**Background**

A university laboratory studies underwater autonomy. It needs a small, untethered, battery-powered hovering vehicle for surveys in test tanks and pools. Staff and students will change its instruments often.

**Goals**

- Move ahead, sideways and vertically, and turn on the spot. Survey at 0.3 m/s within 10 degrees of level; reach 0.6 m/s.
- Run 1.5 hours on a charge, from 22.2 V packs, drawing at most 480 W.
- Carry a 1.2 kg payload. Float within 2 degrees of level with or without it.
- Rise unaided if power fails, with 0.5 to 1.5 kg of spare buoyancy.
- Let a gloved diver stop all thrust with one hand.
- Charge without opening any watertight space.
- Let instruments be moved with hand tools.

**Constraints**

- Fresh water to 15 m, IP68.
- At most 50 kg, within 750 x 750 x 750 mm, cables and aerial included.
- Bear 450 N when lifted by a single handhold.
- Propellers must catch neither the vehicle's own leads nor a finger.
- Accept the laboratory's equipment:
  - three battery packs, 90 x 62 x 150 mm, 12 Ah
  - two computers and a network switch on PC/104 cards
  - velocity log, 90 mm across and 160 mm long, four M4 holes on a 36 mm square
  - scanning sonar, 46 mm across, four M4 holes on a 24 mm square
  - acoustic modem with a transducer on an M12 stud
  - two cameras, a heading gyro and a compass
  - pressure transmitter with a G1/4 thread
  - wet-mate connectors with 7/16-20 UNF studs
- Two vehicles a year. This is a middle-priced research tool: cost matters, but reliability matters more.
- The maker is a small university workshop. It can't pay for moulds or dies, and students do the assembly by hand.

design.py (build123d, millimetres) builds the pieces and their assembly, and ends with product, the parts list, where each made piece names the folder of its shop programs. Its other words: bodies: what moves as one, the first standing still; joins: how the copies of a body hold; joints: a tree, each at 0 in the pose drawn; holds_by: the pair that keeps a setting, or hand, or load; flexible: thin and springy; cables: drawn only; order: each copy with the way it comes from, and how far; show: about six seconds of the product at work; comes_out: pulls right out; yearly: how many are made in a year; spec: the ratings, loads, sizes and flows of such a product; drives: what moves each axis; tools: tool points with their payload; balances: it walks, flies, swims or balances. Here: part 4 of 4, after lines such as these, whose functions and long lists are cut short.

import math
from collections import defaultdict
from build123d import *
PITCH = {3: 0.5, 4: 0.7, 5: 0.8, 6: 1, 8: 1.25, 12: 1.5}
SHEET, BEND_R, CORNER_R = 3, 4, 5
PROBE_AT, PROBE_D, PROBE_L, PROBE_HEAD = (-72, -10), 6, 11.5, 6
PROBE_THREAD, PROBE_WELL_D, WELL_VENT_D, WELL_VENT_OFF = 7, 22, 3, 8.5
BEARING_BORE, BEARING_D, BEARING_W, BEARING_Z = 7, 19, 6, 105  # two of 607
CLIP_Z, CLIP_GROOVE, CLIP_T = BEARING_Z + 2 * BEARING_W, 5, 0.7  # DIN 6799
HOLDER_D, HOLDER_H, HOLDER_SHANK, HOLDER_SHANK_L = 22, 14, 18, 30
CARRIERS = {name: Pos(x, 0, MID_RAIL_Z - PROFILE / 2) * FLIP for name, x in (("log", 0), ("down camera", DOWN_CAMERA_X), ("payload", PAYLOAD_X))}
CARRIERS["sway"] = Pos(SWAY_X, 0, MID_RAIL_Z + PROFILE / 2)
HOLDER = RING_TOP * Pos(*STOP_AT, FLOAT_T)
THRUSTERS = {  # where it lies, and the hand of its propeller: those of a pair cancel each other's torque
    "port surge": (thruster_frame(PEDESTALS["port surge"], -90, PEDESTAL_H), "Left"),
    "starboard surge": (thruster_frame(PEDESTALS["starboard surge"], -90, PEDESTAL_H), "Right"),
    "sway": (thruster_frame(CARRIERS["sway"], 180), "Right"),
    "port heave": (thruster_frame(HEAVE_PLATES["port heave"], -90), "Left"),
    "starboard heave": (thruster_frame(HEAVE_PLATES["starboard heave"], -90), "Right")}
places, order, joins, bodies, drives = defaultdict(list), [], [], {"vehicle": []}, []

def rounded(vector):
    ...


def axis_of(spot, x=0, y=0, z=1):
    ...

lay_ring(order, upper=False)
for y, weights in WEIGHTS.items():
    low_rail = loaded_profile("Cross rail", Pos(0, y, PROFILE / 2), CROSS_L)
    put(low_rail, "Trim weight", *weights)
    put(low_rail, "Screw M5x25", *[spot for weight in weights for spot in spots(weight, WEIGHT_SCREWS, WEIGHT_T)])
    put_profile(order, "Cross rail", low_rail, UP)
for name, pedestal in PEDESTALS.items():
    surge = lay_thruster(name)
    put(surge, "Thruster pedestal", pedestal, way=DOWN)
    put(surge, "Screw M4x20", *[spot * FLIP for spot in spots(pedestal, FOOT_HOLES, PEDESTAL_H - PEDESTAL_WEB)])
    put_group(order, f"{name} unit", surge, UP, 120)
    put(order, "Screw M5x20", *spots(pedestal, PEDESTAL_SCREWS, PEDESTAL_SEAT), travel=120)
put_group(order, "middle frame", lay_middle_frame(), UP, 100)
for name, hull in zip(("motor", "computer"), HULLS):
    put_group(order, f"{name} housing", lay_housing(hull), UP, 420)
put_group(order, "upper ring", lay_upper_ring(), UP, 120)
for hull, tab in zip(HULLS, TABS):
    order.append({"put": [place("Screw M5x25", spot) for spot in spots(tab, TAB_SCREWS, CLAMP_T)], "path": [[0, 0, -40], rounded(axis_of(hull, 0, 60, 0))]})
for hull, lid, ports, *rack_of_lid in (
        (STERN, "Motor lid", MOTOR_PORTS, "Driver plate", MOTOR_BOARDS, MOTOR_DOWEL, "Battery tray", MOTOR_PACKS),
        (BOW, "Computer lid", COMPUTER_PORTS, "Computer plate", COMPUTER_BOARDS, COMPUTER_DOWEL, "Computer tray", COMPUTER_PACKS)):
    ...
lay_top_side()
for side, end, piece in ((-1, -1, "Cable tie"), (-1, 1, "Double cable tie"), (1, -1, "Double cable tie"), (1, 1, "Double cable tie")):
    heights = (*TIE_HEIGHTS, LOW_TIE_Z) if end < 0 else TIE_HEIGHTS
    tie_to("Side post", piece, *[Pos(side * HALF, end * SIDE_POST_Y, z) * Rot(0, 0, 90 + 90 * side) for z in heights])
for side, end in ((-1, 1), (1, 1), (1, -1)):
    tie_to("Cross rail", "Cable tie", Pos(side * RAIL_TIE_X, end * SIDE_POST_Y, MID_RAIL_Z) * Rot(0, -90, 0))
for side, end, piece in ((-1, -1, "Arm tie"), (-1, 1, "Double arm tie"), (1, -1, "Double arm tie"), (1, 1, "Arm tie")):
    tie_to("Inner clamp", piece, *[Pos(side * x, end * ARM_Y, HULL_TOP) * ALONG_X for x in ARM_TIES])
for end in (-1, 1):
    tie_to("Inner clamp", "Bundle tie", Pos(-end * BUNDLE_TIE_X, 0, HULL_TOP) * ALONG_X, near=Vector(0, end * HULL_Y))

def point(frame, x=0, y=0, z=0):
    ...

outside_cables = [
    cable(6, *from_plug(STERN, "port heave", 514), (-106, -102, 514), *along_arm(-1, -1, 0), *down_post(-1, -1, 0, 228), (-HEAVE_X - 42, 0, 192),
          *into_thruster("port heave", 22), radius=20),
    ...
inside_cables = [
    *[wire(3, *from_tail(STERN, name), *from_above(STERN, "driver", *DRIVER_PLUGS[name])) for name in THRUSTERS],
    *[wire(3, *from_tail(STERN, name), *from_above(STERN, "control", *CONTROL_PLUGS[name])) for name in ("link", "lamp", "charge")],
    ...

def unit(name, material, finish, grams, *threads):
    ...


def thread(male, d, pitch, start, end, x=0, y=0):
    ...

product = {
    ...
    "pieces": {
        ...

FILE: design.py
        "Reed switch": unit("reed switch, potted, normally open, 0.5 A", "plastic", "black plastic", 2),
        "Leak probe": unit("two-wire leak probe, M6", "plastic", "white plastic", 1, thread(True, PROBE_D, PITCH[PROBE_D], 0, -PROBE_THREAD)),
        "Desiccant": unit("silica gel canister", "plastic", "orange plastic", 12)},
    # Threads in metal take a medium thread locker, the lid screws grease; screws that bear on plastic are drawn to 0.6 N m.
    "bodies": bodies,
    "joins": joins,
    "joints": [
        *[{"name": name, "type": "hinge", "on": "vehicle", "moves": f"{name} propeller",
           "at": rounded(point(at, z=CLIP_Z - BEARING_W)), "axis": rounded(axis_of(at))} for name, (at, _) in THRUSTERS.items()],
        {"name": "stop key", "type": "slide", "on": "vehicle", "moves": "stop key", "at": rounded(point(HOLDER, z=HOLDER_H)), "axis": [0, 0, 1],
         "range": [0, 30], "comes_out": True, "holds_by": ["Key O-ring-1", "Stop holder-1"]}],  # it can also turn in its cup
    "drives": drives,
    "tools": [{"on": "Carrier plate-3", "at": rounded(point(CARRIERS["payload"], z=SHEET)), "payload_kg": 1.2}],  # in place of the four trim weights under it
    "balances": True,

    # Motor rail, 22.2 V, 20 A (40 A peak): two packs, each by its own 30 A fuse and ideal diode, so that neither feeds the other -> 30 A fuse and
    #   normally open 30 A relay, all on the control board -> driver board, one H-bridge of 4 A for each thruster, by its own 12 A plug, bulkhead
    #   connector (two contacts a lead) and cable. Each bridge makes its own dead time, limits its current to 8 A and reports it over the ribbon;
    #   the controller stops a thruster that draws over 4 A for a second, as a fouled one does, and holds the five together to 430 W.
    #   The relay's coil runs through the reed switch and the controller's watchdog transistor, so pulling the stop key cuts all five drives.
    #   The reed switch also charges the bridges' capacitors through 68 ohms, so that the relay closes on little voltage.
    #   The status lamp shows that the rail is live.
    # Motor logic, 5 V, 0.1 A: regulator on the control board, switched by the shorting plug; leak probe and battery monitor go to its controller,
    #   which takes its orders from an RS-232 port of the first computer, by the link cable (TXD, RXD, DTR, ground) and two optocouplers.
    # Computer rail, 22.2 V, 2.5 A: one pack -> supply board (5 A fuse, shorting plug), where each load has an outlet, a fuse and a lead of its own:
    #   22.2 V for sonar (1 A), velocity log (1 A) and modem (1.5 A), which drives its transducer; 12 V, 1 A in all, for two cameras and the depth
    #   sensor (0.25 A each); 5 V, 5 A in all, for two computers (2.5 A each), network switch (1 A), gyro (1 A), compass (0.25 A) and radio (0.5 A).
    #   An outside unit's supply and data leads share its bulkhead connector. The three PC/104 cards' buses are not mated: they talk by Ethernet.
    # Charging, 25.2 V, 4 A: at each lid's charge port, in place of the shorting plug; the motor packs through a 5 A fuse and a diode each.
    #   The stop port (two contacts) and the charge ports (three, and six in the large size) take no other port's plug.
    # Data: link, velocity log, compass and gyro to the first computer's RS-232 ports, depth sensor and leak alarm to its analogue inputs; sonar, modem
    #   and cameras to the second computer; both computers, the radio and the shore port to the network switch.
    "cables": outside_cables + inside_cables,
    "order": order,
    "show": [
        {"move": {"port heave": 1080, "starboard heave": -1080}, "seconds": 1.5, "steady": True},
        {"move": {"port surge": 1080, "starboard surge": -1080}, "seconds": 1.5, "steady": True},
        {"move": {"port surge": 0, "starboard surge": -2160}, "seconds": 1.5, "steady": True},
        {"move": {"sway": 1080, "port heave": 0, "starboard heave": 0}, "seconds": 1.5, "steady": True},
        {"move": {"stop key": 30}, "seconds": 0.5}],
    "spec": {"grams": 40000, "volts": 22.2, "watts": 480, "ip": 68, "run_hours": 1.5,  # the mass is an estimate; 15 m deep, 0.6 m/s at most
             "loads": [{"on": "Lid handle-1", "newtons": 450, "way": [0, 0, 1]}],  # lifted out of the water by one handle
             "mates": [["Computer lid-1", "G1/4"]]}}
